**Kick-off: six-axis arc welding robot**

Our customers are small and mid-sized fabricators who run their own welding cells, often on two shifts, and pay for their own repairs. They want a floor-mounted, six-axis robot arm for gas-shielded welding of frames and brackets. It must arrive ready to weld, with pedestal, torch, wire feeder and wire supply on the machine. Controller and welding supply stand in separate cabinets.

- Volume: 800 a year, at a middle price.
- Payload: 6 kg at the tool flange, its centre 100 mm in front of the flange and up to 80 mm off its middle.
- Reach: 1,420 mm from the vertical axis to the wrist centre. The base swings 150° each way.
- Speed: 150°/s on the first three axes, 300°/s on the fourth and fifth, 500°/s on the last.
- Repeatability: 0.1 mm.
- Welding: 250 A at 60% duty, with 1.2 mm wire from a standard 15 kg spool, 300 mm in diameter.
- Mass: under 300 kg complete with a full spool, for the customer's small hoist.
- Environment: spatter, grinding dust and splashes, IP54.
- Safety: ISO 10218-1. The arm must hold its pose when power fails.

Interfaces are fixed. The tool face follows ISO 9409-1-40-4-M6. The robot's foot bolts down with four M16 on a 300 mm square, and its mounting face is 600 mm above the floor, to match existing tables.

Repairs decide repeat orders. A fitter must be able to change any motor without parting the arm's joints, change backup cells without losing position, and restore the zeros with a simple hand tool.

We machine, turn, cut and form sheet, weld, paint and assemble in-house. Foundries, forges, moulders, extruders, gear cutters, heat treaters, platers and cable makers supply us regularly.

## Design

**What the arm has to hold**

The worst static pose is the arm stretched level. I allow 19 kg for the lower arm, 18 for the elbow with its drives, 9 for the forearm, 4 for the wrist and 6 for a wire feeder on the elbow. With the payload, axis 2 then carries 9.81 × (6×1.48 + 4×1.30 + 9×0.97 + 18×0.62 + 6×0.65 + 19×0.29) = about 425 N m. Axis 3 carries about 130 N m in the same pose.

At the wrist, the payload's centre lies √(227² + 80²) = 241 mm from axis 5. That makes 14 N m, plus about 2 for the wrist itself. Axis 6 sees 6 × 9.81 × 0.08 = 4.7 N m.

**Reach, and where the wire rides**

Axis 2 stands 170 mm ahead of axis 1. The lower arm is 580 mm long, and the wrist centre lies 640 mm along and 200 mm off axis 3. The reach is 170 + 580 + √(640² + 200²) = 1,420 mm.

The feeder should sit near the torch, because a long torch cable makes wire hard to push. On the elbow it costs axis 2 under 40 N m. Putting the spool there too would add 17 kg and about 100 N m, and the total would pass the 490 N m that axis 2 can give. So the spool rides on the turret, and a 2 m conduit bridges the moving gap.

A hollow wrist would hide the torch cable. That cable is 42 mm thick, though, and the axis 4 reducer has a 29 mm bore, so every wrist reducer would grow. I run the cable outside. It can snag, so its sweep must be worked out before release, but it can be changed without opening the arm.

**Three big joints**

Axes 1 to 3 use cycloidal reducers, whose own main bearings carry the links. Worm gears would need less precise parts, but their wear becomes backlash at 1.4 m.

- Axis 1: a 1.5 kW motor stands upright above a hollow reducer, 100 mm behind its axis. The ratio is 32.54 × 78/22 = 115, so 4.77 × 115 × 0.8 gives 440 N m. Gravity doesn't load this axis. With about 60 kg m² stretched out, the 1,225 N m peak reaches full speed in roughly 0.15 s, before the rotor's own inertia.
- Axis 2: the same motor drives a 129:1 reducer directly, and 4.77 × 129 × 0.8 = 490 N m against 425.
- Axis 3: a 750 W motor drives a 121:1 reducer, whose 167 N m rating is the limit, against 130.

**A slim wrist with its motors behind it**

Axes 4 to 6 use strain wave reducers with toothed belts. Motors placed directly on the wrist would widen it and load axis 3, so motors 5 and 6 lie across the forearm, 200 and 275 mm behind the wrist centre. Ratings are 36, 17 and 7 N m, against 16, 16 and 4.7.

Axis 6 is driven by a shaft lying on axis 5, then a mitre pair. Pitching the wrist therefore also turns the flange a little, which the controller must take out.

**Links: cast, hollow and mostly aluminium**

The base is grey iron, since it doesn't move and weight there does no harm. Turret, lower arm, elbow, forearm and wrist body are sand-cast A356, treated to T6. Steel weldments with equal walls would weigh nearly three times as much and use up the margin of axis 2. Die casting can't core these closed hollows, and its tools are too dear at 800 a year.

The lower arm is a bowed box with 7 mm walls. At its thinnest, near the foot, the section modulus is about 82,000 mm³, so the 1,225 N m peak gives 15 MPa, against some 60 MPa for sand-cast A356-T6 in fatigue. Casting and stiffness set the walls, not strength. The castings have draft, and the bearing seats of axis 5 are bored in one set-up.

The pedestal is a welded 260 mm square tube with 6 mm walls between plates, faced on top after welding. The lids, the hood and the motor box are laser-cut sheet, and the forearm's two side covers are cast. The two motor caps are moulded in ABS, shaped to leave a two-plate mould without slides; the elbow cap's two side holes are drilled afterwards. Shafts and small flanges are turned.

**Leads that twist and bend**

Eight leads and hoses pass up through axis 1 in a fixed steel tube. They fill about half of its 41 mm bushes. They are clamped above and below, with at least 470 mm free to twist. The welding lead has 50 mm² for 280 A, or 5.6 A/mm².

A single harness serves motors 3 to 6. It loops round the shoulder and up the outside of the lower arm without a connector. That removes a weak point in the moving part, but replacing the harness means drawing it through the whole machine.

Feeder, torch and wire are live, so the feeder stands on an 8 mm acetal plate with insulating bushes, and the torch has an insulated shank.

**Stops, brakes and zeros**

Every motor has a spring-applied brake. Polyurethane pads back up the limits of axis 2, and soft steel pins in polyurethane sleeves those of axes 1 and 3. The pins bend in a crash at speed and are then renewed.

Each axis is zeroed with one 5 mm pin, which enters both links at zero, and on axis 6 also a full turn away. For axis 5, a side cover comes off first. The battery board has places for three backup cells, which hold the encoders' counts. Each is to have its own diode, so that one can be changed while the others carry on; that circuit isn't drawn.

**Bought parts, assembly and service**

Motors, reducers, belts, bearings, seals, torch, feeder and spool holder are bought. The turret is built on the bench with two drives and screwed to the base from below. Then follow lower arm, elbow, harness, forearm and wrist, and last the welding set.

Motor 1 lifts out under the turret lid. Motors 2 and 3 slide out under their caps, motor 4 behind the elbow's rear cover, and motors 5 and 6 under the forearm's side covers. The brake leaves with its motor, so the link must be propped or slung first. Motors 1 to 3 take their gears with them, so grease must be topped up. The cover of motor 4 needs a fresh bead of sealant.

**Check against the brief**

- Payload of 6 kg at the stated offset: met statically on axes 1, 3, 4 and 6. Axis 2 needs 425 of its 490 N m, and the leads on the arm must still be weighed and added. Axis 5 needs 16 of its 17 N m, and the wrist's mass is an estimate, so the wrist must be weighed and that axis tested; a shortfall needs a larger motor 5.
- Reach: met, 1,420 mm.
- Base swing: met, 165° each way.
- Speed: to be tested. The drives are laid out for 175, 175, 185, 360, 360 and 600°/s, but all six motors then run above their rated 3,000 rpm. At the brief's speeds motors 2 to 6 still do, so their torque there must be worked out first.
- Repeatability: to be tested.
- Welding current: the lead is sized for 280 A and the torch is rated 350 A; heating at 60% duty is to be tested.
- Wire and spool: met, 15 kg of 1.2 mm wire on a 300 mm spool.
- Mass: met, about 256 kg by estimate, against 300.
- IP54: to be tested. Lids have gaskets, joints have seals and vents have filter mats. For spatter, the sleeve of the outer leads is still to be specified.
- ISO 10218-1 and holding on power failure: brakes and stops are provided. Each brake's torque must be set against its load, 425 / 129 = 3.3 N m on motor 2, and brakes and stops must then be tested.
- Tool face, foot and 600 mm height: met, with four M6 on a 40 mm circle and four M16 on a 300 mm square.
- Motor change and zeros: met, with the propping, grease and sealant named above.
- Change of backup cells: the board has the places, but its circuit isn't drawn; to be designed, then tested.
- Volume: the processes suit 800 a year. Price: not costed.
- Two-shift use: the life of reducers, bearings, belts and moving leads isn't worked out yet.

One limit remains. Axis 3 has its whole range only with the lower arm leaning forward and the wrist straight. In other poses the controller must keep the feeder off the spool and turret.

design.py (build123d, millimetres) builds the pieces and their assembly, and ends with product, the parts list, where each made piece names the folder of its shop programs. Its other words: bodies: what moves as one, the first standing still; joins: how the copies of a body hold; joints: a tree, each at 0 in the pose drawn; couples: gears, screws, belts and cables; cables: drawn only; order: each copy with the way it comes from, and how far; show: about six seconds of the product at work; stands: false if it is held, hung or bolted down; mounted: what a wall, door or bench holds; yearly: how many are made in a year; spec: the ratings, loads, sizes and flows of such a product; drives: what moves each axis; tools: tool points with their payload; tolerances: datums, sizes and fits that matter, by piece. Part 1 of 5:

FILE: design.py
"""Six-axis arc welding arm, 6 kg payload, 1,420 mm reach, on its pedestal, with torch, wire feeder and spool."""

import math
from functools import cache
from types import SimpleNamespace as Sizes
from typing import NamedTuple

from build123d import *


# ---------------------------------------------------------------- skeleton
STAND = 600  # floor to mounting face
SHOULDER_OUT, SHOULDER_UP = 170, 400  # axis 1 to axis 2
ARM_LENGTH = 580  # axis 2 to axis 3
ELBOW_OFFSET = 200  # axis 3 to axis 4
FORE_LENGTH = 640  # axis 3 to the wrist centre, along axis 4
FLANGE_OUT = 127  # wrist centre to the tool flange
LEAN, RAISE, ROLL, PITCH = 26.5, 0, 4, 118.5

BASE_AT = Pos(0, 0, STAND)
ARM_AT = BASE_AT * Pos(0, -SHOULDER_OUT, SHOULDER_UP) * Rot(-LEAN, 0, 0)
ELBOW_AT = ARM_AT * Pos(0, 0, ARM_LENGTH) * Rot(-RAISE, 0, 0)
FORE_AT = ELBOW_AT * Pos(0, -FORE_LENGTH, ELBOW_OFFSET) * Rot(0, -ROLL, 0)
WRIST_AT = FORE_AT * Rot(PITCH - 90, 0, 0)

DRAFT = 1.2  # on castings and mouldings
LEAD = 0.5  # lead-in chamfer on seats and spigots
BREAK = 0.3  # on cut edges that a hand meets
SLIP = 0.04  # off the diameter of a spigot that slides home
ORANGE, BLACK = "#e8901c paint", "#17191c paint"
RIGHT, LEFT, BACK, FRONT, UP, DOWN = (1, 0, 0), (-1, 0, 0), (0, 1, 0), (0, -1, 0), (0, 0, 1), (0, 0, -1)
CUT, KEEP = Mode.SUBTRACT, Mode.INTERSECT

# Metric threads: pitch, clearance hole, socket head diameter, key
PITCHES = {3: 0.5, 4: 0.7, 5: 0.8, 6: 1, 8: 1.25, 10: 1.5, 12: 1.75, 16: 2, 20: 1.5, 32: 1.5, 36: 1.5, 40: 1.5}
CLEAR = {3: 3.4, 4: 4.5, 5: 5.5, 6: 6.6, 8: 9, 10: 11, 12: 13.5, 16: 18}
HEAD = {3: 5.5, 4: 7, 5: 8.5, 6: 10, 8: 13, 10: 16, 12: 18, 16: 24}
KEY = {3: 2.5, 4: 3, 5: 4, 6: 5, 8: 6, 10: 8, 12: 10, 16: 14}
WASHERS = {5: (10, 1), 10: (20, 2), 12: (24, 2.5), 16: (30, 3)}  # outside and thickness
SQUEEZED = 0.8  # what is left of an O-ring's cord


# ---------------------------------------------------------------- sketches and features
def face(x, y, z, out, turn=0):
    """The plane through a point that looks toward out. Its x runs along the piece's x, or along y if it looks along x."""
    plane = Plane((x, y, z), x_dir=BACK if out in (RIGHT, LEFT) else RIGHT, z_dir=out)
    return Plane(plane.location * Rot(0, 0, turn))


def moved(plane, x=0, y=0, z=0, turn=0):
    return Plane(plane.location * Pos(x, y, z) * Rot(0, 0, turn))


def flipped(plane):
    return Plane(plane.location * Rot(180, 0, 0))


def polar(r, angle):
    return r * math.cos(math.radians(angle)), r * math.sin(math.radians(angle))


def circle_of(plane, pcd, count, start=0):
    return [moved(plane, *polar(pcd / 2, start + 360 * k / count)) for k in range(count)]


def grid_of(plane, xs, ys):
    return [moved(plane, x, y) for x in xs for y in ys]


def radial(plane, r, angle, z=0):
    """The plane that looks outward from a round face about plane's z."""
    return Plane(plane.location * Pos(0, 0, z) * Rot(0, 0, angle) * Pos(r, 0, 0) * Rot(0, 90, 0))


def both(size):
    return -size, size


def outline(*corners):
    """A sketch through corners (x, y) or (x, y, radius)."""
    if sum(a[0] * b[1] - b[0] * a[1] for a, b in zip(corners, corners[1:] + corners[:1])) < 0:
        corners = corners[::-1]
    sketch = Face(Wire.make_polygon([c[:2] for c in corners]))
    for x, y, r in (c for c in corners if len(c) > 2 and c[2]):
        sketch = sketch.fillet_2d(r, [sketch.vertices().sort_by_distance((x, y, 0))[0]])
    return sketch


def rect(x0, x1, y0, y1, r=0):
    return [(x0, y0, r), (x1, y0, r), (x1, y1, r), (x0, y1, r)]


def mirrored(half):
    """The corners of an outline that is the same on both sides of x = 0."""
    return [*half, *((-x, *rest) for x, *rest in reversed(half) if x)]


def octagon(flats, diagonal, r=0):
    a, b = flats / 2, diagonal / math.sqrt(2) - flats / 2
    return mirrored([(b, -a, r), (a, -b, r), (a, b, r), (b, a, r)])


def round_sketch(d):
    return Face(Wire.make_circle(d / 2))


def slot_sketch(a, b, width):
    a, b = Vector(a), Vector(b)
    along = (b - a).normalized() * width / 2
    side = Vector(-along.Y, along.X)
    return Face(Wire([Edge.make_line(a - side, b - side), Edge.make_three_point_arc(b - side, b + along, b + side), Edge.make_line(b + side, a + side), Edge.make_three_point_arc(a + side, a - along, a - side)]))


def prism(plane, sketch, start, end, mode=Mode.ADD, taper=0):
    """Extrudes a sketch, or the outline through a list of corners, from start to end along the plane's z."""
    sketch = outline(*sketch) if isinstance(sketch, list) else sketch
    if end < start:
        plane, sketch, start, end = flipped(plane), sketch.mirror(Plane.XZ), -start, -end
    sketch = sketch if sketch.normal_at().Z > 0 else -sketch
    if taper:
        add(plane.offset(start).location * Solid.extrude_taper(sketch, (0, 0, end - start), taper), mode=mode)
    else:
        extrude(plane.offset(start).location * sketch, end - start, mode=mode)


def drafted(plane, sketch, low, high):
    """A prism that narrows both ways from the parting in plane."""
    for end in (low, high):
        prism(plane, sketch, 0, end, taper=DRAFT)


def disc(plane, d, start, end, mode=Mode.ADD):
    prism(plane, round_sketch(d), start, end, mode)


def block(x0, x1, y0, y1, z0, z1, r=0, mode=Mode.ADD):
    prism(Plane.XY, rect(x0, x1, y0, y1, r), z0, z1, mode)


def half_section(profile):
    return Plane.XZ.location * outline(*((d / 2, *rest) for d, *rest in profile))


def spun(plane, profile, mode=Mode.ADD):
    """Revolves a closed profile of (diameter, z) or (diameter, z, radius) about the plane's z."""
    revolve(plane.location * half_section(profile), Axis(plane.origin, plane.z_dir), mode=mode)


def steps(*lengths, inside=False, lead=LEAD):
    """The profile of a shaft or bore from (diameter, from, to), with a chamfer on every open edge."""
    points, way = [], 1 if inside else -1
    for k, (d, start, end) in enumerate(lengths):
        before, after = (lengths[j][0] if 0 <= j < len(lengths) else None for j in (k - 1, k + 1))
        opens = [other is None or (other - d) * way > 4 * lead for other in (before, after)]
        points += [(d + way * 2 * lead, start), (d, start + lead)] if opens[0] else [(d, start)]
        points += [(d, end - lead), (d + way * 2 * lead, end)] if opens[1] else [(d, end)]
    return points


def turned(outside, inside=(), plane=Plane.XY, mode=Mode.ADD):
    """Revolves a ring or shaft between its outside and inside profiles."""
    spun(plane, [*outside, *reversed(inside or [(0, outside[0][1]), (0, outside[-1][1])])], mode)


class Holes(NamedTuple):
    """Holes under the planes at. A tapped one has d as its thread, depth deep; sink is a counterbore's diameter and depth."""

    at: list
    d: float
    depth: float
    tapped: bool = False
    through: bool = False
    sink: tuple = ()
    reamed: bool = False
    point: float = 0.18  # the height of the drill's point, in diameters

    @property
    def drill(self):
        return round(self.d - PITCHES[self.d] + 0.01, 1) if self.tapped else self.d

    @property
    def drilled(self):
        return self.depth + (0 if self.through else 3 * PITCHES[self.d] if self.tapped else 0.6 * self.reamed)


class Seat(NamedTuple):
    """A bored seat under the plane at, with its lead-in."""

    at: Plane
    d: float
    depth: float
    lead: float = LEAD


class Notch(NamedTuple):
    """A zero notch in a rim, under the plane at, whose x points out of the rim."""

    at: Plane
    depth: float


ZERO_PIN = 5
DOWELS = {3: 8, 4: 10, 8: 16, 10: 24}  # diameter and length of the pins that clock the links


def zero_notch(plane, r, angle, depth):
    return Notch(moved(plane, *polar(r, angle), turn=angle), depth)


def zero_hole(at, depth, through=True):
    return Holes([at], ZERO_PIN, depth, through=through, reamed=True)


def dowel_holes(at, d):
    return Holes(at, d, DOWELS[d] / 2 + 0.5, reamed=True)


def link_dowel(plane, u):
    """The dowel hole in the link that sits on a reducer's output face."""
    return dowel_holes([flipped(Plane(plane.location * p.location)) for p in u.dowel.at], u.dowel.d)


def tapped(at, d, depth, through=False):
    return Holes(at, d, depth, True, through)


def clearance(at, screw, depth, sink=()):
    return Holes(at, CLEAR[screw], depth, through=True, sink=sink)


def over(holes, thickness, sink=()):
    """The clearance holes of a piece that lies on these tapped ones."""
    return clearance([p.offset(thickness) for p in holes.at], holes.d, thickness, sink)


def machine(*features):
    """Cuts seats, notches and holes into the part that is being built."""
    for f in features:
        if isinstance(f, Notch):
            prism(f.at, slot_sketch((0, 0), (ZERO_PIN, 0), ZERO_PIN), 0, -f.depth, CUT)
            continue
        if isinstance(f, Seat):
            spun(f.at, [(0, 0), *([(f.d + 2 * f.lead, 0), (f.d, -f.lead)] if f.lead else [(f.d, 0)]), (f.d, -f.depth), (0, -f.depth)], CUT)
            continue
        profile = [(0, 0), (f.sink[0], 0), (f.sink[0], -f.sink[1]), (f.d, -f.sink[1])] if f.sink else [(0, 0), (f.d, 0)]
        profile += [(f.d, -f.depth)] + ([(f.drill, -f.depth), (f.drill, -f.drilled)] if f.drilled > f.depth else [])
        tool = Solid.revolve(half_section([*profile, (0, -f.drilled - (0 if f.through else f.point * f.drill))]), 360, Axis.Z)
        with Locations(*(p.location for p in f.at)):
            add(tool, mode=CUT)


def flank(module, teeth, backlash):
    """Radius and half tooth angle (radians) at the root, the foot of the involute, the pitch circle and the tip."""
    r, pressure = module * teeth / 2, math.radians(20)
    base, root = r * math.cos(pressure), r - 1.25 * module
    half = lambda at: (math.pi * module / 2 - backlash) / (2 * r) + math.tan(pressure) - pressure - math.tan(a := math.acos(min(base / at, 1))) + a
    return [(at, half(at)) for at in (root, max(base, root + 0.2 * module), r, r + module)]


def toothed(teeth, side):
    """A gear's outline, a tooth on +x, from the four points of its flank."""
    at = lambda k, way, i: Vector(*polar(side[i][0], 360 * k / teeth + way * math.degrees(side[i][1])))
    edges = []
    for k in range(teeth):
        edges += [Edge.make_line(at(k, -1, 0), at(k, -1, 1)), Edge.make_three_point_arc(*(at(k, -1, i) for i in (1, 2, 3))), Edge.make_line(at(k, -1, 3), at(k, 1, 3))]
        edges += [Edge.make_three_point_arc(*(at(k, 1, i) for i in (3, 2, 1))), Edge.make_line(at(k, 1, 1), at(k, 1, 0)), Edge.make_line(at(k, 1, 0), at(k + 1, -1, 0))]
    return Face(Wire(edges))


# ---------------------------------------------------------------- bought drive units
# AC servo motors with brake and absolute encoder. The flange face is z = 0, the shaft points to +z, the plugs stand on +y.
def servo(name, flange, corners, pilot, pcd, screw, thick, length, shaft, out, key, plug, grams):
    """key is the width and the height over the axis of a parallel key; a small shaft has a flat instead. plug is a plug's width and height."""
    return Sizes(**locals(), spigot=2.5 if flange < 100 else 5, brake=-0.66 * length, encoder=-0.84 * length, sockets=(-0.56 * length, -0.92 * length))


MAIN = servo("AC servo motor 1.5 kW 4.77 Nm, 130 flange, shaft oil seal, 24 V brake, 17-bit absolute encoder", 130, 165, 110, 145, 8, 12, 200, 22, 55, (8, 14), (22, 22), 8000)
MEDIUM = servo("AC servo motor 750 W 2.39 Nm, 80 flange, 24 V brake, 17-bit absolute encoder", 80, 104, 70, 90, 5, 8, 155, 19, 35, (6, 12), (16, 14), 3100)
SMALL = servo("AC servo motor 200 W 0.64 Nm, 60 flange, 24 V brake, 17-bit absolute encoder", 60, 80, 50, 70, 4, 6, 120, 14, 30, None, (14, 14), 1300)
MINI = servo("AC servo motor 100 W 0.32 Nm, 40 flange, 24 V brake, 17-bit absolute encoder", 40, 54, 30, 46, 4, 5, 105, 8, 25, None, (10, 10), 600)
FLAT = 0.5  # depth of the flat under a set screw


def servo_holes(plane, m):
    return circle_of(plane, m.pcd, 4, 45)


def plug_middle(m, which):
    """The power (0) and the encoder (1) plug stand in two lanes, so that one lead passes the other plug."""
    wide, high = m.plug
    return Vector(wide / 2 if which else 2 - wide / 2, m.flange / 2 + (high / 4 + 0.5 if which else high / 2), m.sockets[which])


def servo_plug(m, which):
    (x, y, z), half = plug_middle(m, which), m.plug[0] / 2
    block(x - half + 2 * which, x + half - 2 * which, 0.38 * m.flange, 2 * y - m.flange / 2, z - half, z + half, 1)


@cache
def make_servo_stator(key):
    m = SERVOS[key]
    with BuildPart() as part:
        prism(Plane.XY, octagon(m.flange, m.corners, 2), 0, -m.thick)
        prism(Plane.XY, octagon(m.flange - 1, m.pcd - HEAD[m.screw] - 1.5, 2), -m.thick, m.brake)
        turned([(m.pilot - SLIP, 0), (m.pilot - SLIP, m.spigot - LEAD), (m.pilot - 2 * LEAD, m.spigot)])
        servo_plug(m, 0)
        disc(Plane.XY, m.shaft + 0.1, m.spigot, m.brake, CUT)
        disc(Plane.XY, 0.5 * m.flange + 1, -m.thick - 6, m.brake + 8, CUT)
        machine(clearance(servo_holes(Plane.XY, m), m.screw, m.thick))
    return part.part


@cache
def make_servo_rotor(key):
    m = SERVOS[key]
    with BuildPart() as part:
        turned(steps((m.shaft, m.encoder - 6, -m.thick - 7), (m.shaft, -m.thick - 7, m.out)))
        disc(Plane.XY, 0.5 * m.flange, -m.thick - 7, m.brake + 9)  # magnets
        disc(Plane.XY, 0.6 * m.flange, m.brake - 2, m.brake - 5)  # brake disc
        disc(Plane.XY, 0.5 * m.flange, m.encoder - 3, m.encoder - 4)  # code disc
        if m.key:
            block(0, m.key[1], *both(m.key[0] / 2), m.spigot + 6, m.out - 3)
        else:
            block(m.shaft / 2 - FLAT, m.shaft, *both(m.shaft), m.spigot + 3, m.out, mode=CUT)
    return part.part


@cache
def make_servo_brake(key):
    m = SERVOS[key]
    with BuildPart() as part:
        prism(Plane.XY, octagon(m.flange - 3, m.pcd - HEAD[m.screw] - 3.5, 2), m.brake, m.encoder)
        disc(Plane.XY, m.shaft + 1, m.brake, m.encoder, CUT)
        disc(Plane.XY, 0.6 * m.flange + 2, m.brake, m.brake - 5.3, CUT)
    return part.part


@cache
def make_servo_encoder(key):
    m = SERVOS[key]
    with BuildPart() as part:
        spun(Plane.XY, [(0, m.encoder), (0.88 * m.flange, m.encoder), (0.88 * m.flange, -m.length, 3), (0, -m.length)])
        servo_plug(m, 1)
        disc(Plane.XY, 0.7 * m.flange, m.encoder, 3 - m.length, CUT)
    return part.part


SERVOS = {"Main": MAIN, "Elbow": MEDIUM, "Roll": SMALL, "Wrist": MINI}


# Two-disc cycloidal reducers with their angular contact main bearings. The output face is z = 0, the body lies in -z.
def cycloid(name, ratio, flange, pilot, length, pcd, count, screw, carrier, out_pcd, out_count, out_screw, bore, face_ring, grams):
    unit = Sizes(**locals(), setback=5, collar=24, seat=44, cord=2)
    unit.case_holes = clearance(circle_of(Plane.XY.offset(-unit.collar), pcd, count, 180 / count), screw, unit.seat - unit.collar)
    unit.out_holes = tapped(circle_of(Plane.XY, out_pcd, out_count), out_screw, 2.2 * out_screw)
    unit.dowel = dowel_holes(circle_of(Plane.XY, out_pcd, 1, 180 / out_count), 8)
    return unit


RV1 = cycloid("hollow cycloidal reducer 50C, 32.54:1, 490 Nm", 32.54, 222, 182, 68, 204, 8, 8, 150, 125, 9, 10, 66, 102, 14600)
RV2 = cycloid("cycloidal reducer size 80, 129:1, 784 Nm", 129, 190, 160, 65, 175, 12, 8, 130, 100, 8, 12, 26, 42, 9300)
RV3 = cycloid("cycloidal reducer 20E, 121:1, 167 Nm", 121, 145, 124, 65, 135, 12, 6, 100, 74, 6, 10, 22, 38, 4700)
CYCLOIDS = {1: RV1, 2: RV2, 3: RV3}
PINS = 40  # needle rollers in a case; each disc has one lobe less


def case_seat(plane, u):
    """The pilot bore and the screw circle that take a reducer whose output face is plane."""
    seat = plane.offset(-u.seat)
    return Seat(seat, u.pilot, u.length - u.seat + 0.5), tapped(circle_of(seat, u.pcd, u.count, 180 / u.count), u.screw, 2 * u.screw + 1)


def carrier_seat(plane, u, recess, thick):
    """The recess and the screw circle of the link that sits on an output face."""
    return Seat(flipped(plane.offset(-recess)), u.carrier, recess), over(tapped([Plane(plane.location * p.location) for p in u.out_holes.at], u.out_screw, 0), thick)


@cache
def make_cycloid_case(axis):
    u = CYCLOIDS[axis]
    pilot, groove, ring = u.pilot - SLIP, u.pilot - 2 * SQUEEZED * u.cord, u.carrier + 14
    outside = [(groove, -u.length), (groove, 2.2 - u.length), (pilot, 2.2 - u.length), (pilot, -u.seat), (u.flange, -u.seat), (u.flange, -u.collar), (pilot, -u.collar), (pilot, -u.setback)]
    with BuildPart() as part:
        turned(outside, [(u.carrier + 0.1, -u.length), (u.carrier + 0.1, -u.seat - 2), (ring, -u.seat - 2), (ring, 2 - u.collar), (u.carrier + 0.1, 2 - u.collar), (u.carrier + 0.1, -u.setback)])
        with Locations((0, 0, -(u.seat + u.collar) / 2)), PolarLocations(ring / 2, PINS):
            Cylinder(2.5, u.seat - u.collar + 4)
        machine(u.case_holes)
    return part.part


@cache
def make_cycloid_carrier(axis):
    u = CYCLOIDS[axis]
    middle = -(u.seat + u.collar) / 2
    with BuildPart() as part:
        turned(steps((u.carrier - SLIP, -u.length + 1, 0)), [(u.bore, -u.length + 1), (u.bore, 0)])
        for k, z in enumerate((middle - 10.5, middle + 0.5)):  # the two lobed discs
            lobes = [Vector(*polar(u.carrier / 2 + 2.8 + (-1) ** (i + k) * 1.2, 180 * i / (PINS - 1))) for i in range(2 * PINS - 2)]
            prism(Plane.XY, Face(Wire(Edge.make_spline(lobes, periodic=True)), [Wire.make_circle(u.carrier / 2 - 2)]), z, z + 10)
        disc(Plane.XY, 42, -u.length, 15 - u.length, CUT)
        spun(Plane.XY, rect(u.face_ring - 0.4, u.face_ring + 5, -SQUEEZED * u.cord, 0), CUT)  # O-ring groove, inside the screws
        machine(u.out_holes, u.dowel)
    return part.part


def input_gear(m, u, gap, hub, seal):
    """The reducer's input gear, on the shaft of a motor whose flange is gap behind the output face."""
    return Sizes(**locals(), screw=radial(Plane.XY, m.key[1], 0, m.out - 8))


@cache
def make_input_gear(axis):
    g = INPUTS[axis]
    with BuildPart() as part:
        turned(steps((g.hub, g.m.spigot + 2, g.m.out + 6), (g.u.bore - 6, g.m.out + 6, g.gap - 16), (g.u.bore - 1, g.gap - 16, g.gap - 4)))
        disc(Plane.XY, g.m.shaft + 0.02, 0, g.m.out + 1, CUT)
        block(0, g.m.key[1] + 0.2, *both(g.m.key[0] / 2 + 0.01), 0, g.m.out, mode=CUT)
        disc(g.screw, 5, 0, g.hub, CUT)
    return part.part


# Strain wave reducers with a crossed roller output bearing. The output face is z = 0, the body lies in -z.
def wave(name, ratio, flange, body, output, length, pcd, count, screw, collar, out_pcd, out_count, out_screw, shaft, bore, pin, grams):
    """collar gives the front and the back of the fixed flange; shaft is the input's diameter and its end; pin is the output's dowel and its circle."""
    unit = Sizes(**locals())
    unit.out_holes = tapped(circle_of(Plane.XY, out_pcd, out_count, 180 / out_count), out_screw, 2 * out_screw)
    unit.dowel = dowel_holes(circle_of(Plane.XY, pin[1], 1), pin[0])
    return unit


HD4 = wave("hollow strain wave reducer size 25, 50:1, 51 Nm", 50, 110, 85, 90, 52, 101, 8, 4, (-24, -44), 66, 6, 5, (38, -78), 29, (4, 66), 1440)
HD5 = wave("strain wave reducer size 17 with input shaft, 80:1, 29 Nm", 80, 80, 62, 50, 37, 71, 6, 4, (-29, -36), 32, 6, 5, (8, -53), 0, (3, 38), 700)
HD6 = wave("strain wave reducer size 14, 50:1, 7 Nm", 50, 68, 52, 44, 37, 59, 6, 3, (-29, -37), 17, 6, 4, (16, -36), 8, (3, 34), 480)
WAVES = {4: HD4, 5: HD5, 6: HD6}
WAVE_SINK = 3.5  # reducer 6 has its screw heads sunk
WAVE_END = Sizes(screw=3, wall=4, access=6.8)  # an end screw, driven through the output, draws generator 6 against the collar of its shaft
ACCESS_TAP = tapped([Plane.XY], 8, 10)  # for the plug that then shuts its way


def wave_holes(plane, u):
    return circle_of(plane, u.pcd, u.count, 180 / u.count)


def cup_of(u):
    """The flexspline's diameter, and the z at which its cup begins."""
    return 0.72 * u.body, -14


@cache
def make_wave_case(axis):
    u = WAVES[axis]
    (front, back), (cup, floor) = u.collar, cup_of(u)
    with BuildPart() as part:
        turned(steps((u.flange - SLIP, back, front)))
        turned(steps((u.body - SLIP, -u.length, -3 if u.body > u.output else floor - 0.2)))
        disc(Plane.XY, u.output + 0.1, floor - 0.1, 0, CUT)
        disc(Plane.XY, cup + 0.1, 3 - u.length, 0, CUT)
        disc(Plane.XY, u.shaft[0] + 0.1, -u.length, 0, CUT)
        machine(clearance(wave_holes(flipped(Plane.XY.offset(back)), u), u.screw, front - back, (HEAD[u.screw] + 0.5, WAVE_SINK) if axis == 6 else ()))
    return part.part


@cache
def make_wave_output(axis):
    u = WAVES[axis]
    cup, floor = cup_of(u)
    with BuildPart() as part:
        turned(steps((cup, 4 - u.length, floor), (u.output - SLIP, floor, 0)))
        disc(Plane.XY, cup - 2, -u.length, floor - 1, CUT)
        if u.bore:
            disc(Plane.XY, WAVE_END.access if axis == 6 else u.bore, floor - 1, 0, CUT)
        machine(u.out_holes, u.dowel, *[ACCESS_TAP] * (axis == 6))
    return part.part


@cache
def make_wave_generator(axis):
    u = WAVES[axis]
    (d, end), (cup, floor) = u.shaft, cup_of(u)
    with BuildPart() as part:
        turned(steps((d, end, 4 - u.length), (cup - 2.1, 4 - u.length, 13 - u.length), (d, 13 - u.length, floor - 2)))
        if axis == 4:
            disc(Plane.XY, u.bore, end, 0, CUT)
        if axis == 6:
            disc(Plane.XY, u.bore, end, floor - 2 - WAVE_END.wall, CUT)
            block(u.bore / 2 - FLAT + 0.02, u.bore / 2 + 1, *both(3), end + 1, floor - 3)  # D bore
            machine(clearance([Plane.XY.offset(floor - 2)], WAVE_END.screw, WAVE_END.wall))
        else:
            block(d / 2 - FLAT, d, *both(d), end, -u.length - 2, mode=CUT)
    return part.part


# ---------------------------------------------------------------- standard parts
BEARINGS = {"698": (8, 19, 6), "6812": (60, 78, 10)}
JOURNALS = {"698": 8.009, "6812": 60.012}  # m5 and k5
HOUSINGS = {"698": 18.994, "6812": 78.03}  # K7, and G7 for a ring that finds its own place and is bonded there with retaining compound


@cache
def make_bearing_ring(size, outer):
    bore, outside, width = BEARINGS[size]
    part_line = bore + 0.32 * (outside - bore)
    with BuildPart() as part:
        turned(steps((outside if outer else part_line, 0, width), lead=0.3), steps((part_line + 0.1 if outer else bore, 0, width), inside=True, lead=0.3))
    return part.part


@cache
def make_shaft_seal(bore, outside, width):
    """A rotary shaft seal, DIN 3760 A; its lip presses on the shaft, and its rubber shell on the seat."""
    with BuildPart() as part:
        spun(Plane.XY, [(outside + 0.25, 0), (outside + 0.25, width), (outside - 3, width), (outside - 3, 2), (bore + 5, 2), (bore + 4, width - 1), (bore - 0.3, width - 2), (bore + 2, 0)])
    return part.part


@cache
def make_o_ring(bore, cord):
    with BuildPart() as part:
        Torus((bore + cord) / 2, cord / 2)
    return part.part


def hex_socket(top, key, depth):
    prism(Plane.XY, hexagon(key), top, top - depth, CUT)


def screw_sizes(size):
    """Kind, thread, the length that stands out under head or washer, and the washer's thickness."""
    kind, thread = size.split()
    d, length = map(int, thread[1:].split("x"))
    washer = WASHERS[d][1] if kind == "SEMS" else 0
    return kind, d, length - washer, washer


@cache
def make_screw(size):
    """A socket screw by its name: cap ISO4762, cap with captive washer SEMS, button ISO7380 or set screw ISO4026."""
    kind, d, length, washer = screw_sizes(size)
    tip = min(0.12 * d, 0.6)
    shank = [(0, -length), (d - 2 * tip, -length), (d, tip - length), (d, 0)]
    with BuildPart() as part:
        if kind in ("ISO4762", "SEMS"):
            seat = [(WASHERS[d][0], 0), (WASHERS[d][0], washer)] if washer else []
            spun(Plane.XY, [*shank, *seat, (HEAD[d], washer), (HEAD[d], washer + 0.9 * d), (0.9 * HEAD[d], washer + d), (0, washer + d)])
            hex_socket(washer + d, KEY[d], 0.55 * d)
        elif kind == "ISO7380":
            spun(Plane.XY, [*shank, (1.9 * d, 0), (1.9 * d, 0.08 * d), (1.7 * d, 0.22 * d), (0.8 * d, 0.55 * d), (0, 0.55 * d)])
            hex_socket(0.55 * d, 0.62 * d, 0.33 * d)
        else:
            spun(Plane.XY, [*shank, (0, 0)])
            hex_socket(0, d / 2, 0.39 * length)
    return part.part


@cache
def make_ring(bore, outside, height):
    with BuildPart() as part:
        disc(Plane.XY, outside, 0, height)
        disc(Plane.XY, bore, 0, height, CUT)
    return part.part


def hexagon(flats):
    return [polar(flats / math.sqrt(3), 60 * k) for k in range(6)]


def make_nut(d, flats, height):
    with BuildPart() as part:
        prism(Plane.XY, hexagon(flats), 0, height)
        turned(steps((2 * flats / math.sqrt(3) + 0.1, 0, height), lead=0.07 * flats), [(d, 0), (d, height)], mode=KEEP)
    return part.part


@cache
def make_dowel(d, length):
    with BuildPart() as part:
        turned(steps((d, 0, length), lead=0.6))
    return part.part


# Each cycloidal reducer, and the torch hub, is centred by its pilot and clocked by a diamond pin, whose lands lie on the screw circle.
# The pins take up 0.08 each way along the radius
CARRIER_PIN, FLANGE_PIN = Sizes(d=8, length=DOWELS[8], land=2, waist=5.5), Sizes(d=6, length=14, land=1.5, waist=4)
SHANK_GRIP = 0.02  # a p6 shank in a reamed H7 hole


def make_diamond_pin(p):
    """The round shank is pressed into the link; the relieved head stands on z = 0 with its lands along y, and slides into the carrier or hub."""
    crest = math.sqrt(p.d**2 - p.land**2) / 2
    relief = [(p.land / 2, -crest), (p.d, -crest), (p.d, crest), (p.land / 2, crest), (p.waist / 2, 0)]
    with BuildPart() as part:
        turned(steps((p.d - SLIP, 0, p.length / 2), (p.d + SHANK_GRIP, p.length / 2, p.length), lead=0.6))
        for turn in (0, 180):
            prism(moved(Plane.XY, turn=turn), relief, 0, p.length / 2, CUT)
    return part.part


def stud(d, length):
    turned([(d - 1, -length), (d, 0.5 - length), (d, 0)])


EYE = Sizes(thread=10, stud=17, collar=25, ring=35, wire=10, rise=24)  # DIN 580


@cache
def make_lifting_eye():
    with BuildPart() as part:
        stud(EYE.thread, EYE.stud)
        spun(Plane.XY, [(0, 0), (EYE.collar, 0), (EYE.collar, 3), (EYE.wire + 4, 9), (0, 9)])
        with Locations(Pos(0, 0, EYE.rise) * Rot(90, 0, 0)):
            Torus(EYE.ring / 2, EYE.wire / 2)
    return part.part


def make_barrel_plug():
    p = BARREL_PLUG
    with BuildPart() as part:
        stud(p.thread, p.stud)
        turned(steps((p.head, 0, p.height)))
        hex_socket(p.height, p.key, p.key)
    return part.part


# The stops back up the controller's limits, and are renewed after a crash at speed
# Axis 2: a polyurethane pad each way, 131 from the axis. Rated torque presses it with 3.5 MPa, peak torque with 9 MPa, and 170 J about halve it.
# Axes 1 and 3: a ductile pin in a polyurethane sleeve. It bears peak torque without a set, and takes a crash by bending: 250 J in 9 mm, 40 J in 2 mm.
BUFFER = Sizes(size=(30, 40), height=32, plate=3, screws=((0,), both(11)))
BUFFER_HOLES = clearance(grid_of(Plane.XY.offset(BUFFER.height), *BUFFER.screws), 5, BUFFER.height, (9.5, BUFFER.height - BUFFER.plate))


def stop_pin(d, depth, out, sleeve):
    """The sleeve is stretched on over the pin's point, and lies captive between its head and the casting."""
    head, bore, length = d + 4, d - 1, out - 3
    return Sizes(**locals(), profile=steps((d + 0.04, -depth, length), (head, length, out), lead=1))


STOP_PINS = {1: stop_pin(20, 40, 40, 32), 3: stop_pin(16, 40, 24, 26)}


@cache
def make_buffer():
    wide, long = BUFFER.size
    with BuildPart() as part:
        block(*both(wide / 2), *both(long / 2), 0, BUFFER.height, 3)
        chamfer(part.edges().group_by(Axis.Z)[-1], 1.5)
        machine(BUFFER_HOLES)
    return part.part


def stop_hole(at, axis):
    return Holes([at], STOP_PINS[axis].d, STOP_PINS[axis].depth, reamed=True)


def make_stop_pin(axis=1):
    with BuildPart() as part:
        turned(STOP_PINS[axis].profile)
    return part.part


def make_elbow_stop_pin():
    return make_stop_pin(3)


def make_stop_sleeve(axis):
    pin = STOP_PINS[axis]
    return make_ring(pin.bore, pin.sleeve, pin.length)


HARNESS, WELDING_LEAD, HOSE = 36, 14, 6  # diameters
FITTING = Sizes(thread=36, stud=12, hexagon=46, collar=7, body=44, nut=50, grip=(17, 35), bore=30, seat=14, length=40)
FITTING_BOSS = 58
BREAKOUT = Sizes(head=42, length=12, spigot=18)


@cache
def make_harness_fitting():
    """The harness runs through it unbroken, and its cap nut grips the sleeve. Body and nut are drawn in one"""
    f = FITTING
    with BuildPart() as part:
        stud(f.thread, f.stud)
        prism(Plane.XY, hexagon(f.hexagon), 0, f.collar)
        turned(steps((f.body, 1, f.length), lead=1))
        add(Pos(0, 0, f.grip[0]) * make_nut(f.bore, f.nut, f.grip[1] - f.grip[0]))
        disc(Plane.XY, f.bore, -f.stud, f.length, CUT)
        machine(Seat(Plane.XY.offset(f.length), HARNESS + 0.5, f.length - f.seat))
    return part.part


def make_breakout():
    """The boot in which the cores of both trunks are sorted into their leads. It is potted onto the harness, and its head takes the pull"""
    b, wall = BREAKOUT, -FITTING.stud
    with BuildPart() as part:
        turned(steps((b.head, wall - b.length, wall), (FITTING.bore + 0.3, wall, wall + b.spigot), lead=1))
    return part.part


# All leads through axes 1 and 4 are clamped at both ends of their twist
BASE_CLAMP = Sizes(thread=8, stud=8, height=52, bore=42, band=16)
TURRET_CLAMP = Sizes(thread=8, stud=8, height=117, bore=42, band=16)
ROLL_CLAMP = Sizes(thread=8, stud=7, height=40, bore=19, band=16)


def make_lead_clamp(c):
    """A cushioned band on a post. The band opens and latches; it is drawn shut in one"""
    with BuildPart() as part:
        stud(c.thread, c.stud)
        prism(Plane.XY, hexagon(14), 0, c.height)
        for d, mode in ((c.bore + 8, Mode.ADD), (c.bore, CUT)):
            disc(face(0, 0, c.height, FRONT), d, *both(c.band / 2), mode)
    return part.part


CLIP = Sizes(thread=8, stud=12, post=18, height=52, bore=HARNESS - 0.4, band=24, lead=WELDING_LEAD + 1)  # it grips the sleeve, and guides the lead
LEAD_EYE = (HARNESS + CLIP.lead) / 2 + 2.5


def make_harness_band():
    """A band for the harness and one for the welding lead. They open and latch; they are drawn shut in one"""
    with BuildPart() as part:
        for x, d, mode in ((0, CLIP.bore + 8, Mode.ADD), (LEAD_EYE, CLIP.lead + 5, Mode.ADD), (0, CLIP.bore, CUT), (LEAD_EYE, CLIP.lead, CUT)):
            disc(moved(Plane.XY, x), d, *both(CLIP.band / 2), mode)
    return part.part


def make_harness_clip():
    """The same bands on a post."""
    c, across = CLIP, face(0, 0, CLIP.height, RIGHT)
    with BuildPart() as part:
        stud(c.thread, c.stud)
        prism(Plane.XY, [polar(c.post / 2, 60 * k) for k in range(6)], 0, c.height)
        disc(across, c.bore + 4, *both(c.band / 2), CUT)
        add(across.location * make_harness_band())
    return part.part


GLAND = Sizes(thread=20, stud=8, flats=24, length=24, twin=both(3.5))


def make_gland(bore, places=(0,)):
    """A cable gland, whose insert has a hole at each of the places."""
    g = GLAND
    with BuildPart() as part:
        stud(g.thread, g.stud)
        prism(Plane.XY, hexagon(g.flats), 0, 4)
        prism(Plane.XY, hexagon(g.flats), 7, 16)
        spun(Plane.XY, [(0, 0), (g.flats - 2, 0), (g.flats - 2, g.length, 3), (0, g.length)])
        for x in places:
            disc(moved(Plane.XY, x), bore, -g.stud, g.length, CUT)
    return part.part


# ---------------------------------------------------------------- pedestal
PEDESTAL = Sizes(top=400, table=18, raw=20, middle=172, plate=16, column=260, wall=6, corner=12, foot=500, anchors=430, gusset=8, edge=0.5)
BOLT_SQUARE = 300
FOOT_PINS = ((160, -110), (-160, 110))
PEDESTAL_FACE = Plane.XY.offset(PEDESTAL.table)
PEDESTAL_TAPS = tapped(grid_of(PEDESTAL_FACE, both(BOLT_SQUARE / 2), both(BOLT_SQUARE / 2)), 16, PEDESTAL.table, True)
PEDESTAL_DOWELS = dowel_holes([moved(PEDESTAL_FACE, *at) for at in FOOT_PINS], 10)
# A round dowel places the base, and a diamond pin, whose lands lie square to the line between the two, clocks it
BASE_PIN = Sizes(d=PEDESTAL_DOWELS.d, length=DOWELS[PEDESTAL_DOWELS.d], land=2.5, waist=7)
PEDESTAL_TOOLING = clearance(circle_of(Plane.XY.offset(PEDESTAL.raw), 140, 4), 6, PEDESTAL.raw)  # to hold the plate while it is faced
PEDESTAL_TOP = rect(*both(PEDESTAL.top / 2), *both(PEDESTAL.top / 2), 5)
PEDESTAL_FOOT = rect(*both(PEDESTAL.foot / 2), *both(PEDESTAL.foot / 2), 20)
PEDESTAL_VENT = Holes([Plane.XY.offset(PEDESTAL.plate)], 200, PEDESTAL.plate, through=True)
ANCHOR_HOLES = clearance(grid_of(Plane.XY.offset(PEDESTAL.plate), both(PEDESTAL.anchors / 2), both(PEDESTAL.anchors / 2)), 16, PEDESTAL.plate)
FOOT_TOOLING = clearance(circle_of(Plane.XY.offset(PEDESTAL.plate), 300, 4, 45), 6, PEDESTAL.plate)  # inside the column, to hold the plate while it is chamfered
COLUMN_LENGTH = STAND - PEDESTAL.plate - PEDESTAL.table
GUSSET = [(12, 0), (105, 0), (105, 15), (15, 140), (0, 140), (0, 12)]


def plate(corners, thick, *features):
    """A flat piece on z = 0 with its holes."""
    with BuildPart() as part:
        prism(Plane.XY, corners, 0, thick)
        machine(*features)
    return part.part


def gasket(corners, window, screws, thick=2, squeezed=1.7):
    """A flat gasket round a window, with the holes of the piece that lies on it."""
    return Sizes(**locals(), holes=screws._replace(at=[p.offset(thick - p.origin.Z) for p in screws.at], depth=thick))


FOAM = Sizes(thick=3, squeezed=2)  # closed-cell gaskets, on faces that stay as cast


def foam_gasket(corners, window, screws):
    return gasket(corners, window, screws, FOAM.thick, FOAM.squeezed)


def make_gasket(g):
    with BuildPart() as part:
        prism(Plane.XY, g.corners, 0, g.thick)
        prism(Plane.XY, g.window, 0, g.thick, CUT)
        machine(g.holes)
    return part.part


def make_pedestal_foot():
    with BuildPart() as part:
        prism(Plane.XY, PEDESTAL_FOOT, 0, PEDESTAL.plate)
        chamfer(part.edges().group_by(Axis.Z)[-1], PEDESTAL.edge)
        machine(ANCHOR_HOLES, PEDESTAL_VENT, FOOT_TOOLING)
    return part.part


def make_pedestal_top():
    """It is faced flat after welding, all but its middle, which lies under the hollow of the base."""
    with BuildPart() as part:
        prism(Plane.XY, PEDESTAL_TOP, 0, PEDESTAL.table)
        chamfer(part.edges().filter_by(Plane.XY), PEDESTAL.edge)
        disc(Plane.XY, PEDESTAL.middle, 0, PEDESTAL.raw)
        machine(PEDESTAL_TAPS, PEDESTAL_DOWELS, PEDESTAL_TOOLING)
    return part.part


def make_pedestal_column():
    half, wall = PEDESTAL.column / 2, PEDESTAL.wall
    with BuildPart() as part:
        block(*both(half), *both(half), 0, COLUMN_LENGTH, PEDESTAL.corner)
        block(*both(half - wall), *both(half - wall), 0, COLUMN_LENGTH, PEDESTAL.corner - wall, CUT)
    return part.part


@cache
def make_gusset():
    return plate(GUSSET, PEDESTAL.gusset)


# ---------------------------------------------------------------- base, on its mounting face
BASE = Sizes(foot=360, thick=22, pad=20, d=351, height=160, wall=7, deck=(102, 111), boss=(98, 121), boss_d=172, ribs=6)
BOX = Sizes(half=178, front=195, back=310, top=175, neck=112, neck_top=148, window=(150, 30, 148))  # connector box
POCKETS = Sizes(x=(122, 169), depth=38, z=((BASE.thick + 2, 138), (147, 167)))
RV1_AT = face(0, 0, 118, DOWN)
TUBE = Sizes(d=50, bore=44, flange=76, thick=6, top=254, pcd=63, cord=2)
BASE_UNDER = face(0, 0, BASE.boss[0], DOWN)
BASE_SEAT, BASE_SCREWS = carrier_seat(RV1_AT, RV1, BASE.boss[1] - RV1_AT.origin.Z, RV1_AT.origin.Z - BASE.boss[0])
BASE_BORE = Seat(BASE_UNDER, TUBE.d, RV1_AT.origin.Z - BASE.boss[0])
TUBE_RING_SEAT = Seat(BASE_UNDER, TUBE.d + 2 * SQUEEZED * TUBE.cord, 2.8, 0.3)
TUBE_TAPS = tapped(circle_of(BASE_UNDER, TUBE.pcd, 3), 5, 12)
FOOT_HOLES = clearance(grid_of(Plane.XY.offset(BASE.thick), both(BOLT_SQUARE / 2), both(BOLT_SQUARE / 2)), 16, BASE.thick, (33, BASE.thick - BASE.pad))
JACK_HOLES = tapped(grid_of(Plane.XY.offset(BASE.thick), both(120), both(BOLT_SQUARE / 2 + 10)), 10, BASE.thick, True)  # levelling screws
PANEL_AT = face(0, BOX.back, 89, BACK)
PANEL_TAPS = tapped(grid_of(PANEL_AT, (-162, 0, 162), both(71)), 5, 9)
HOOD_TAPS = tapped(grid_of(face(0, BOX.back - 8, BOX.top, UP), both(120), (0,)), 5, 9)
STOP1 = Sizes(r=194, notch=22, boss=32, back=224, under=110)  # the pin stands in a notch of the box
STOP1_HOLE = stop_hole(face(0, STOP1.r, BASE.height, UP), 1)
FOOT_DOWELS = dowel_holes([face(*at, 0, DOWN) for at in FOOT_PINS], PEDESTAL_DOWELS.d)
BASE_DOWEL = link_dowel(RV1_AT, RV1)
ZERO1 = Sizes(r=173, angle=20, depth=8)
BASE_ZERO = zero_notch(Plane.XY.offset(BASE.height), ZERO1.r, ZERO1.angle, ZERO1.depth)
BASE_CLAMP_TAP = tapped([face(40, 195, 10, UP)], BASE_CLAMP.thread, 10, True)
# Grease comes from the panel by a hose, enters under reducer 1, and leaves by the relief valve at the back of the turret
GREASE = Sizes(r=45, channel=8, depth=3)
GREASE_TAP = tapped([moved(BASE_UNDER, GREASE.r)], 6, BASE_BORE.depth - GREASE.depth, True)
GREASE_CHANNEL = (RV1.bore / 2 - 1, 0), (GREASE.r, 0)
BOND_TAP = tapped([face(134, BOX.front + POCKETS.depth + BASE.wall, 142.5, BACK)], 4, 10)  # earth of the casting


@cache
def base_skin():
    half = BASE.foot / 2
    with BuildPart() as part:
        prism(Plane.XY, rect(-half, half, -half, BOX.front + 20, 22), 0, BASE.thick, taper=DRAFT)
        fillet(part.edges().group_by(Axis.Z)[-1], 7)
        prism(Plane.XY, round_sketch(BASE.d + 3), 0, BASE.height, taper=DRAFT)
        prism(Plane.XY, rect(*both(BOX.neck), 100, BOX.front + 20), 0, BOX.neck_top, taper=DRAFT)
        prism(Plane.XY, rect(*both(BOX.half + 3), BOX.front - 4, BOX.back + 20, 10), 0, BOX.top, taper=DRAFT)
        block(*both(half + 10), BOX.back, BOX.back + 30, 0, BOX.top, mode=CUT)
        prism(Plane.XY, rect(*both(STOP1.boss), 150, BOX.front + 10), BOX.neck_top - 5, BASE.height, taper=DRAFT)
        prism(Plane.XY, rect(*both(STOP1.notch), 170, STOP1.r + STOP1.notch, 8), BOX.top, BASE.height, CUT, taper=3)
        inside = BASE.d - 2 * BASE.wall - 5
        spun(Plane.XY, [(0, BASE.height), (inside + 1, BASE.height), (inside - 2, BASE.deck[1], 6), (BASE.boss_d + 10, BASE.deck[1], 4), (BASE.boss_d, BASE.boss[1]), (0, BASE.boss[1])], CUT)
    return part.part


@cache
def base_room():
    inside, (half, low, high) = BASE.d - 2 * BASE.wall - 1, BOX.window
    with BuildPart() as part:
        spun(Plane.XY, [(0, 0), (inside - 20, 0), (inside - 20, BASE.thick - 8), (inside, BASE.thick + 4), (inside - 2, BASE.deck[0], 6), (BASE.boss_d - 10, BASE.deck[0]), (BASE.boss_d - 18, BASE.boss[0]), (0, BASE.boss[0])])
        for k in range(BASE.ribs):
            prism(Plane(Rot(0, 0, 360 * k / BASE.ribs) * Plane.XZ.location), [(78, BASE.deck[0] + 1), (78, BASE.boss[0] - 2), (175, 40), (175, BASE.deck[0] + 1)], *both(3), CUT)
        with BuildPart():  # the neck, under and behind the wall of the well
            prism(face(0, 0, 0, FRONT), rect(*both(BOX.neck - 10), 10, BOX.neck_top - 8, 8), -125, -BOX.back + 20)
            disc(Plane.XY, BASE.d - 1, BASE.deck[0] - 4, BASE.height, CUT)
        prism(face(0, 0, 0, FRONT), rect(*both(BOX.half - 8), 10, BOX.top - 8, 8), -BOX.front - POCKETS.depth - BASE.wall, -BOX.back + 16)
        prism(face(0, 0, 0, FRONT), rect(*both(BOX.neck + 2), BOX.neck_top - 30, BOX.top - 8, 8), -BOX.front - 14, -BOX.back + 20)
        prism(face(0, 0, 0, FRONT), rect(*both(half), low, high, 10), -BOX.back + 20, -BOX.back)
        prism(face(0, 0, 0, FRONT), rect(*both(STOP1.boss), STOP1.under, BOX.top + 10, 10), -150, -STOP1.back, CUT)
    return part.part


@cache
def base_pockets(side):
    with BuildPart() as part:
        for low, high in POCKETS.z:
            prism(face(0, BOX.front, 0, FRONT), rect(*sorted(side * x for x in POCKETS.x), low, high, 7), 8, -POCKETS.depth)
    return part.part


def make_base():
    with BuildPart() as part:
        add(base_skin())
        chamfer(part.edges().group_by(Axis.Y)[-1], BREAK)
        add([base_room(), base_pockets(1), base_pockets(-1)], mode=CUT)
        machine(BASE_SEAT, BASE_BORE, TUBE_RING_SEAT, BASE_SCREWS, TUBE_TAPS, FOOT_HOLES, JACK_HOLES, PANEL_TAPS, HOOD_TAPS, STOP1_HOLE, BOND_TAP)
        prism(flipped(RV1_AT), slot_sketch(*GREASE_CHANNEL, GREASE.channel), 0, -GREASE.depth, CUT)
        machine(FOOT_DOWELS, BASE_DOWEL, BASE_ZERO, BASE_CLAMP_TAP, GREASE_TAP)
    return part.part


TUBE_OUT = steps((TUBE.flange, -TUBE.thick, 0), (TUBE.d - SLIP, 0, TUBE.top - BASE.boss[0]), lead=0.8)
TUBE_IN = steps((TUBE.bore, -TUBE.thick, TUBE.top - BASE.boss[0]), inside=True)
TUBE_HOLES = clearance(circle_of(face(0, 0, -TUBE.thick, DOWN), TUBE.pcd, 3), TUBE_TAPS.d, TUBE.thick)


def make_guide_tube():
    with BuildPart() as part:
        turned(TUBE_OUT, TUBE_IN)
        machine(TUBE_HOLES)
    return part.part


LINER = Sizes(bore=41, length=12, flange=49, thick=4)  # a bush in each end keeps the leads off the steel
LINER_OUT = steps((TUBE.bore + 0.1, -LINER.length, 0), (LINER.flange, 0, LINER.thick))
LINER_IN = [(LINER.bore + 1, -LINER.length), (LINER.bore, 2 - LINER.length), (LINER.bore, 0), (LINER.bore + 4, LINER.thick)]


@cache
def make_tube_bush():
    with BuildPart() as part:
        turned(LINER_OUT, LINER_IN)
    return part.part


# The connector panel and all that it carries, in the panel's coordinates
PANEL = Sizes(thick=4, outline=rect(*both(172), *both(79), 6))
PANEL_TOP = Plane.XY.offset(PANEL.thick)
SOCKET = Sizes(cutout=(35, 82), flange=(46, 114), screws=(32, 103), x=(52, -4))  # 16B bulkhead housing: power, then signals
POWER_INSERT = Sizes(key=-9, contacts=((4, 8, 4, 2, 26), (2.5, 7, 4, 4, 2), (1.6, 7, 4, 3, -25)))  # diameter, pitch, columns, rows and y of each group
SIGNAL_INSERT = Sizes(key=9, contacts=((1.6, 5.5, 6, 12, 0),))
WELD_THREAD = 32
SOCKET_AT = [moved(PANEL_TOP, x) for x in SOCKET.x]
SOCKET_TAPS = tapped([p for at in SOCKET_AT for p in grid_of(at, both(SOCKET.screws[0] / 2), both(SOCKET.screws[1] / 2))], 4, PANEL.thick, True)
SOCKET_CUTOUTS = [rect(x - SOCKET.cutout[0] / 2, x + SOCKET.cutout[0] / 2, *both(SOCKET.cutout[1] / 2), 2) for x in SOCKET.x]
WELD_SOCKET = Holes([moved(PANEL_TOP, 108, 22)], WELD_THREAD + 0.5, PANEL.thick, through=True)
GAS_UNION = Holes([moved(PANEL_TOP, 100, -16)], 12.5, PANEL.thick, through=True)
GREASE_UNION = GAS_UNION._replace(at=[moved(PANEL_TOP, 100, -45)])
EARTH_TAP = tapped([moved(PANEL_TOP, 134, -34)], 6, PANEL.thick, True)
PANEL_HOLES = clearance([Plane(PANEL_AT.location.inverse() * p.location).offset(PANEL.thick) for p in PANEL_TAPS.at], PANEL_TAPS.d, PANEL.thick)
PANEL_GASKET = gasket(PANEL.outline, rect(*both(BOX.window[0] + 2), *both((BOX.window[2] - BOX.window[1]) / 2 + 2), 10), PANEL_HOLES)
BEHIND = 14  # sockets end so far behind the panel's outer face

# The battery board comes out with its hatch
HATCH = Sizes(x=-92, thick=2, outline=rect(*both(60), *both(53), 6), window=rect(*both(48), *both(41), 4), screws=(both(54), both(47)))
HATCH_TAPS = tapped(grid_of(moved(PANEL_TOP, HATCH.x), *HATCH.screws), 4, PANEL.thick, True)
HATCH_HOLES = clearance(grid_of(Plane.XY.offset(HATCH.thick), *HATCH.screws), HATCH_TAPS.d, HATCH.thick)
HATCH_GASKET = gasket(HATCH.outline, HATCH.window, HATCH_HOLES)
BOARD = Sizes(size=(90, 76), corner=3, holes=(80, 66), thick=1.6, spacer=10, plug=38, holders=(16, (-19, 0, 19)))
BOARD_HOLES = Holes(grid_of(Plane.XY.offset(BOARD.thick), both(BOARD.holes[0] / 2), both(BOARD.holes[1] / 2)), 3.2, BOARD.thick, through=True)
PEG_HOLES = Holes([moved(Plane.XY, BOARD.holders[0] - x, row + y, BOARD.thick) for row in BOARD.holders[1] for x, y in ((2.75, -6), (49.23, 6))], 2.64, BOARD.thick, through=True)  # of the three AA holders
BOARD_AT = face(0, 0, HATCH.thick - BOARD.spacer, DOWN)
SPACER_HOLES = Holes([p.offset(HATCH.thick - BOARD.thick) for p in BOARD_HOLES.at], 4.2, HATCH.thick, through=True)
SPACER_TAP = tapped([Plane.XY.offset(BOARD.spacer)], 3, 6)


def make_panel_gasket():
    return make_gasket(PANEL_GASKET)

def make_connector_panel():
    with BuildPart() as part:
        prism(Plane.XY, PANEL.outline, 0, PANEL.thick)
        chamfer(part.edges().group_by(Axis.Z)[-1], BREAK)
        for cutout in SOCKET_CUTOUTS:
            prism(Plane.XY, cutout, 0, PANEL.thick, CUT)
        prism(moved(Plane.XY, HATCH.x), HATCH.window, 0, PANEL.thick, CUT)
        machine(PANEL_HOLES, SOCKET_TAPS, WELD_SOCKET, GAS_UNION, GREASE_UNION, EARTH_TAP, HATCH_TAPS)
    return part.part


def make_hatch_gasket():
    return make_gasket(HATCH_GASKET)


def make_battery_hatch():
    return plate(HATCH.outline, HATCH.thick, HATCH_HOLES, SPACER_HOLES)


@cache
def make_standoff():
    with BuildPart() as part:
        disc(Plane.XY, SPACER_HOLES.d + 0.04, 0, BOARD.spacer)
        machine(SPACER_TAP)
    return part.part


def make_gas_union():
    with BuildPart() as part:
        stud(12, BEHIND)
        prism(Plane.XY, hexagon(17), 0, 5)
        turned(steps((13, 5, 18)))
        disc(Plane.XY, HOSE, -BEHIND, 18, CUT)
    return part.part


def make_grease_nipple():
    with BuildPart() as part:
        stud(12, BEHIND)
        prism(Plane.XY, hexagon(17), 0, 5)
        turned([(8, 5), (4.5, 9), (6.5, 11, 1), (4, 14)])
        disc(Plane.XY, HOSE, -BEHIND, 0, CUT)
        disc(Plane.XY, 2, 0, 14, CUT)
    return part.part


def make_grease_fitting():
    with BuildPart() as part:
        stud(GREASE_TAP.d, 8)
        prism(Plane.XY, hexagon(10), 0, BEHIND)
        disc(Plane.XY, 3, -8, BEHIND, CUT)
        disc(Plane.XY, HOSE, 3, BEHIND, CUT)
    return part.part


def make_socket(insert):
    (w, h), (fw, fh) = SOCKET.cutout, SOCKET.flange
    with BuildPart() as part:
        block(*both(fw / 2), *both(fh / 2), 0, 4, 4)
        block(*both(fw / 2 - 2), *both(h / 2 + 5), 4, 29, 4)
        block(*both(w / 2 - 1), *both(h / 2 - 2), -BEHIND, 0, 2)
        block(*both(w / 2), *both(h / 2), 16, 29, 2, CUT)
        block(insert.key - 3, insert.key + 3, h / 2 - 4, h / 2 + 1, 16, 27)  # coding key
        for d, pitch, columns, rows, y in insert.contacts:
            with Locations((0, y, 16)), GridLocations(pitch, pitch, columns, rows):
                Cylinder(d / 2, 20)
        for y in both(h / 4):  # locking pins
            disc(face(0, y, 18, RIGHT), 6, fw / 2 - 3, fw / 2 + 3)
            disc(face(0, y, 18, LEFT), 6, fw / 2 - 3, fw / 2 + 3)
        machine(clearance(grid_of(Plane.XY.offset(4), both(SOCKET.screws[0] / 2), both(SOCKET.screws[1] / 2)), SOCKET_TAPS.d, 4))
    return part.part


def make_weld_socket():
    with BuildPart() as part:
        stud(WELD_THREAD, BEHIND)
        turned(steps((40, 0, 8), (30, 8, 26), lead=1))
        disc(Plane.XY, 13, 4, 26, CUT)
        block(0, 8.5, *both(2), 12, 26, mode=CUT)
    return part.part


def make_battery_board():
    return plate(rect(*both(BOARD.size[0] / 2), *both(BOARD.size[1] / 2), BOARD.corner), BOARD.thick, BOARD_HOLES, PEG_HOLES)


def break_outline(part, thick):
    """Breaks the cut outline of a sheet on both its sides."""
    def across(edge):
        return edge.geom_type == GeomType.LINE and math.isclose(edge.length, thick)

    rim = [f for f in part.faces() if sum(map(across, f.edges())) > 1]
    chamfer([e for f in rim for e in f.edges() if not across(e)], BREAK)


def channel(half, legs, thick, length):
    """A sheet bent to a U: its web lies on z = 0, half wide inside, and its left and right legs go down. The inside radius is one thickness."""
    (left, right), out = legs, half + thick
    corners = [(out, -right), (out, thick, 2 * thick), (-out, thick, 2 * thick), (-out, -left), (-half, -left), (-half, 0, thick), (half, 0, thick), (half, -right)]
    prism(face(0, 0, 0, FRONT), corners, 0, -length)


HOOD = Sizes(half=BOX.half + 2, legs=(28, 28), thick=1.5, length=84, start=BOX.back - 20)
HOOD_AT = Pos(0, HOOD.start, BOX.top)
HOOD_HOLES = over(HOOD_TAPS._replace(at=[Plane(HOOD_AT.inverse() * p.location) for p in HOOD_TAPS.at]), HOOD.thick)


def make_connector_hood():
    with BuildPart() as part:
        channel(HOOD.half, HOOD.legs, HOOD.thick, HOOD.length)
        break_outline(part, HOOD.thick)
        machine(HOOD_HOLES)
    return part.part


RATING = Sizes(thick=1.5, outline=rect(*both(45), *both(23), 3), y=253, z=72)
RATING_AT = Pos(-BOX.half - 3, 0, 0) * Rot(0, DRAFT, 0) * face(0, RATING.y, RATING.z, LEFT).location


def make_rating_plate():
    return plate(RATING.outline, RATING.thick)


# ---------------------------------------------------------------- turret, in the base's coordinates
TURRET = Sizes(bottom=BASE.height + 2, d=348, flange=404, lip=(222, 240), neck=344, deck=300, wall=8, floor=172, ring=226, dome=(170, 218), pad=246, boss=96)
BARREL = Sizes(d=212, left=-158, right=158, inside=193, mouth=182, wall=(-30, -10), ring=84, strip=(-36, 124, 109))
HOUSE = Sizes(half=125, front=-150, side=124, back=194, back_half=55, top=455, rim=14, eyes=(110, -50, 496))  # the housing of motor 1
SHOULDER = face(0, -SHOULDER_OUT, SHOULDER_UP, RIGHT)
PARTING = face(0, 0, 0, RIGHT)
GEARS = Sizes(module=2, pinion=22, wheel=78, backlash=0.08, z=(196, 214))
MOTOR1_AT = face(0, GEARS.module * (GEARS.pinion + GEARS.wheel) / 2, TURRET.pad, DOWN, 90)
RV2_AT = SHOULDER.offset(163)
MOTOR2_AT = moved(SHOULDER, z=BARREL.wall[0], turn=-90)
MOTOR_PAD = MAIN.corners + 3
INPUTS = {2: input_gear(MAIN, RV2, RV2_AT.origin.X - MOTOR2_AT.origin.X, 40, (40, 55, 8))}
TUBE_SEAL = (TUBE.d, 68, 8)

RV1_SEAT, RV1_TAPS = case_seat(RV1_AT, RV1)
RV2_SEAT, RV2_TAPS = case_seat(RV2_AT, RV2)
RV2_RECESS = Seat(SHOULDER.offset(BARREL.right), RV2.flange + 2, BARREL.right - RV2_SEAT.at.origin.X)
GEAR_BEARING = Seat(face(0, 0, TURRET.dome[1], DOWN), HOUSINGS["6812"], BEARINGS["6812"][2])
TUBE_SEAL_SEAT = Seat(face(0, 0, TURRET.pad, UP), *TUBE_SEAL[1:])
TUBE_WAY = Seat(TUBE_SEAL_SEAT.at, 62, TURRET.pad - TURRET.dome[1], 0)
GEAR_RELIEF = Seat(GEAR_BEARING.at, 71, GEAR_BEARING.depth + 1.5, 0)


def motor_seat(plane, m, depth):
    """The pilot and the screw holes for a motor whose flange is plane."""
    return Seat(flipped(plane), m.pilot, m.spigot + 1), tapped(servo_holes(flipped(plane), m), m.screw, depth)


def seal_seat(pilot, g, wall):
    """Behind a motor's pilot: the seat of the seal on its input gear, and the hole through the wall."""
    return Seat(pilot.at.offset(-pilot.depth), g.seal[1], g.seal[2] + 1), Seat(pilot.at, g.hub + 6, wall, 0)


MOTOR1_SEAT, MOTOR1_TAPS = motor_seat(MOTOR1_AT, MAIN, 15)
MOTOR2_SEAT, MOTOR2_TAPS = motor_seat(MOTOR2_AT, MAIN, 15)
SEAL2_SEAT, INPUT2_WAY = seal_seat(MOTOR2_SEAT, INPUTS[2], BARREL.wall[1] - BARREL.wall[0])
CAP2_AT = face(BARREL.left, -SHOULDER_OUT, SHOULDER_UP, LEFT, 180)
CAP2_SCREWS = [polar(98, a) for a in (0, 90, 170, 270)]  # the rear one is out of step, so that the cap fits with its louvres down only
CAP2_TAPS = tapped([moved(CAP2_AT, *at) for at in CAP2_SCREWS], 4, 9)
EYE_TAPS = tapped([face(x, *HOUSE.eyes[1:], UP) for x in both(HOUSE.eyes[0])], EYE.thread, EYE.stud + 3)
LID_TAPS = tapped(grid_of(face(0, 0, HOUSE.top, UP), both(107), (5, 110)), 5, HOUSE.rim, True)
SPOOL_BOSS = HOUSE.half + 11
SPOOL_TAPS = [tapped([face(out[0] * SPOOL_BOSS, y, z, out) for z in heights for y in (15, 70)], 8, SPOOL_BOSS - HOUSE.half + TURRET.wall, True) for out, heights in ((LEFT, (425, 352)), (RIGHT, (425,)))]
# Harness and welding lead leave the turret low down, and pass under the lower arm when it lies on its rear stop
FITTING1_TAP = tapped([face(163, 90, 284, RIGHT)], FITTING.thread, FITTING.stud, True)
GLAND1_TAP = tapped([face(175, 22, 270, RIGHT)], GLAND.thread, 15, True)
TOOLING_HOLES = Holes([face(*polar(189, a), TURRET.lip[1] + 2, UP) for a in (-12, -2, 52, 128, 150, 192)], 6.6, 26, through=True)  # to hold the casting
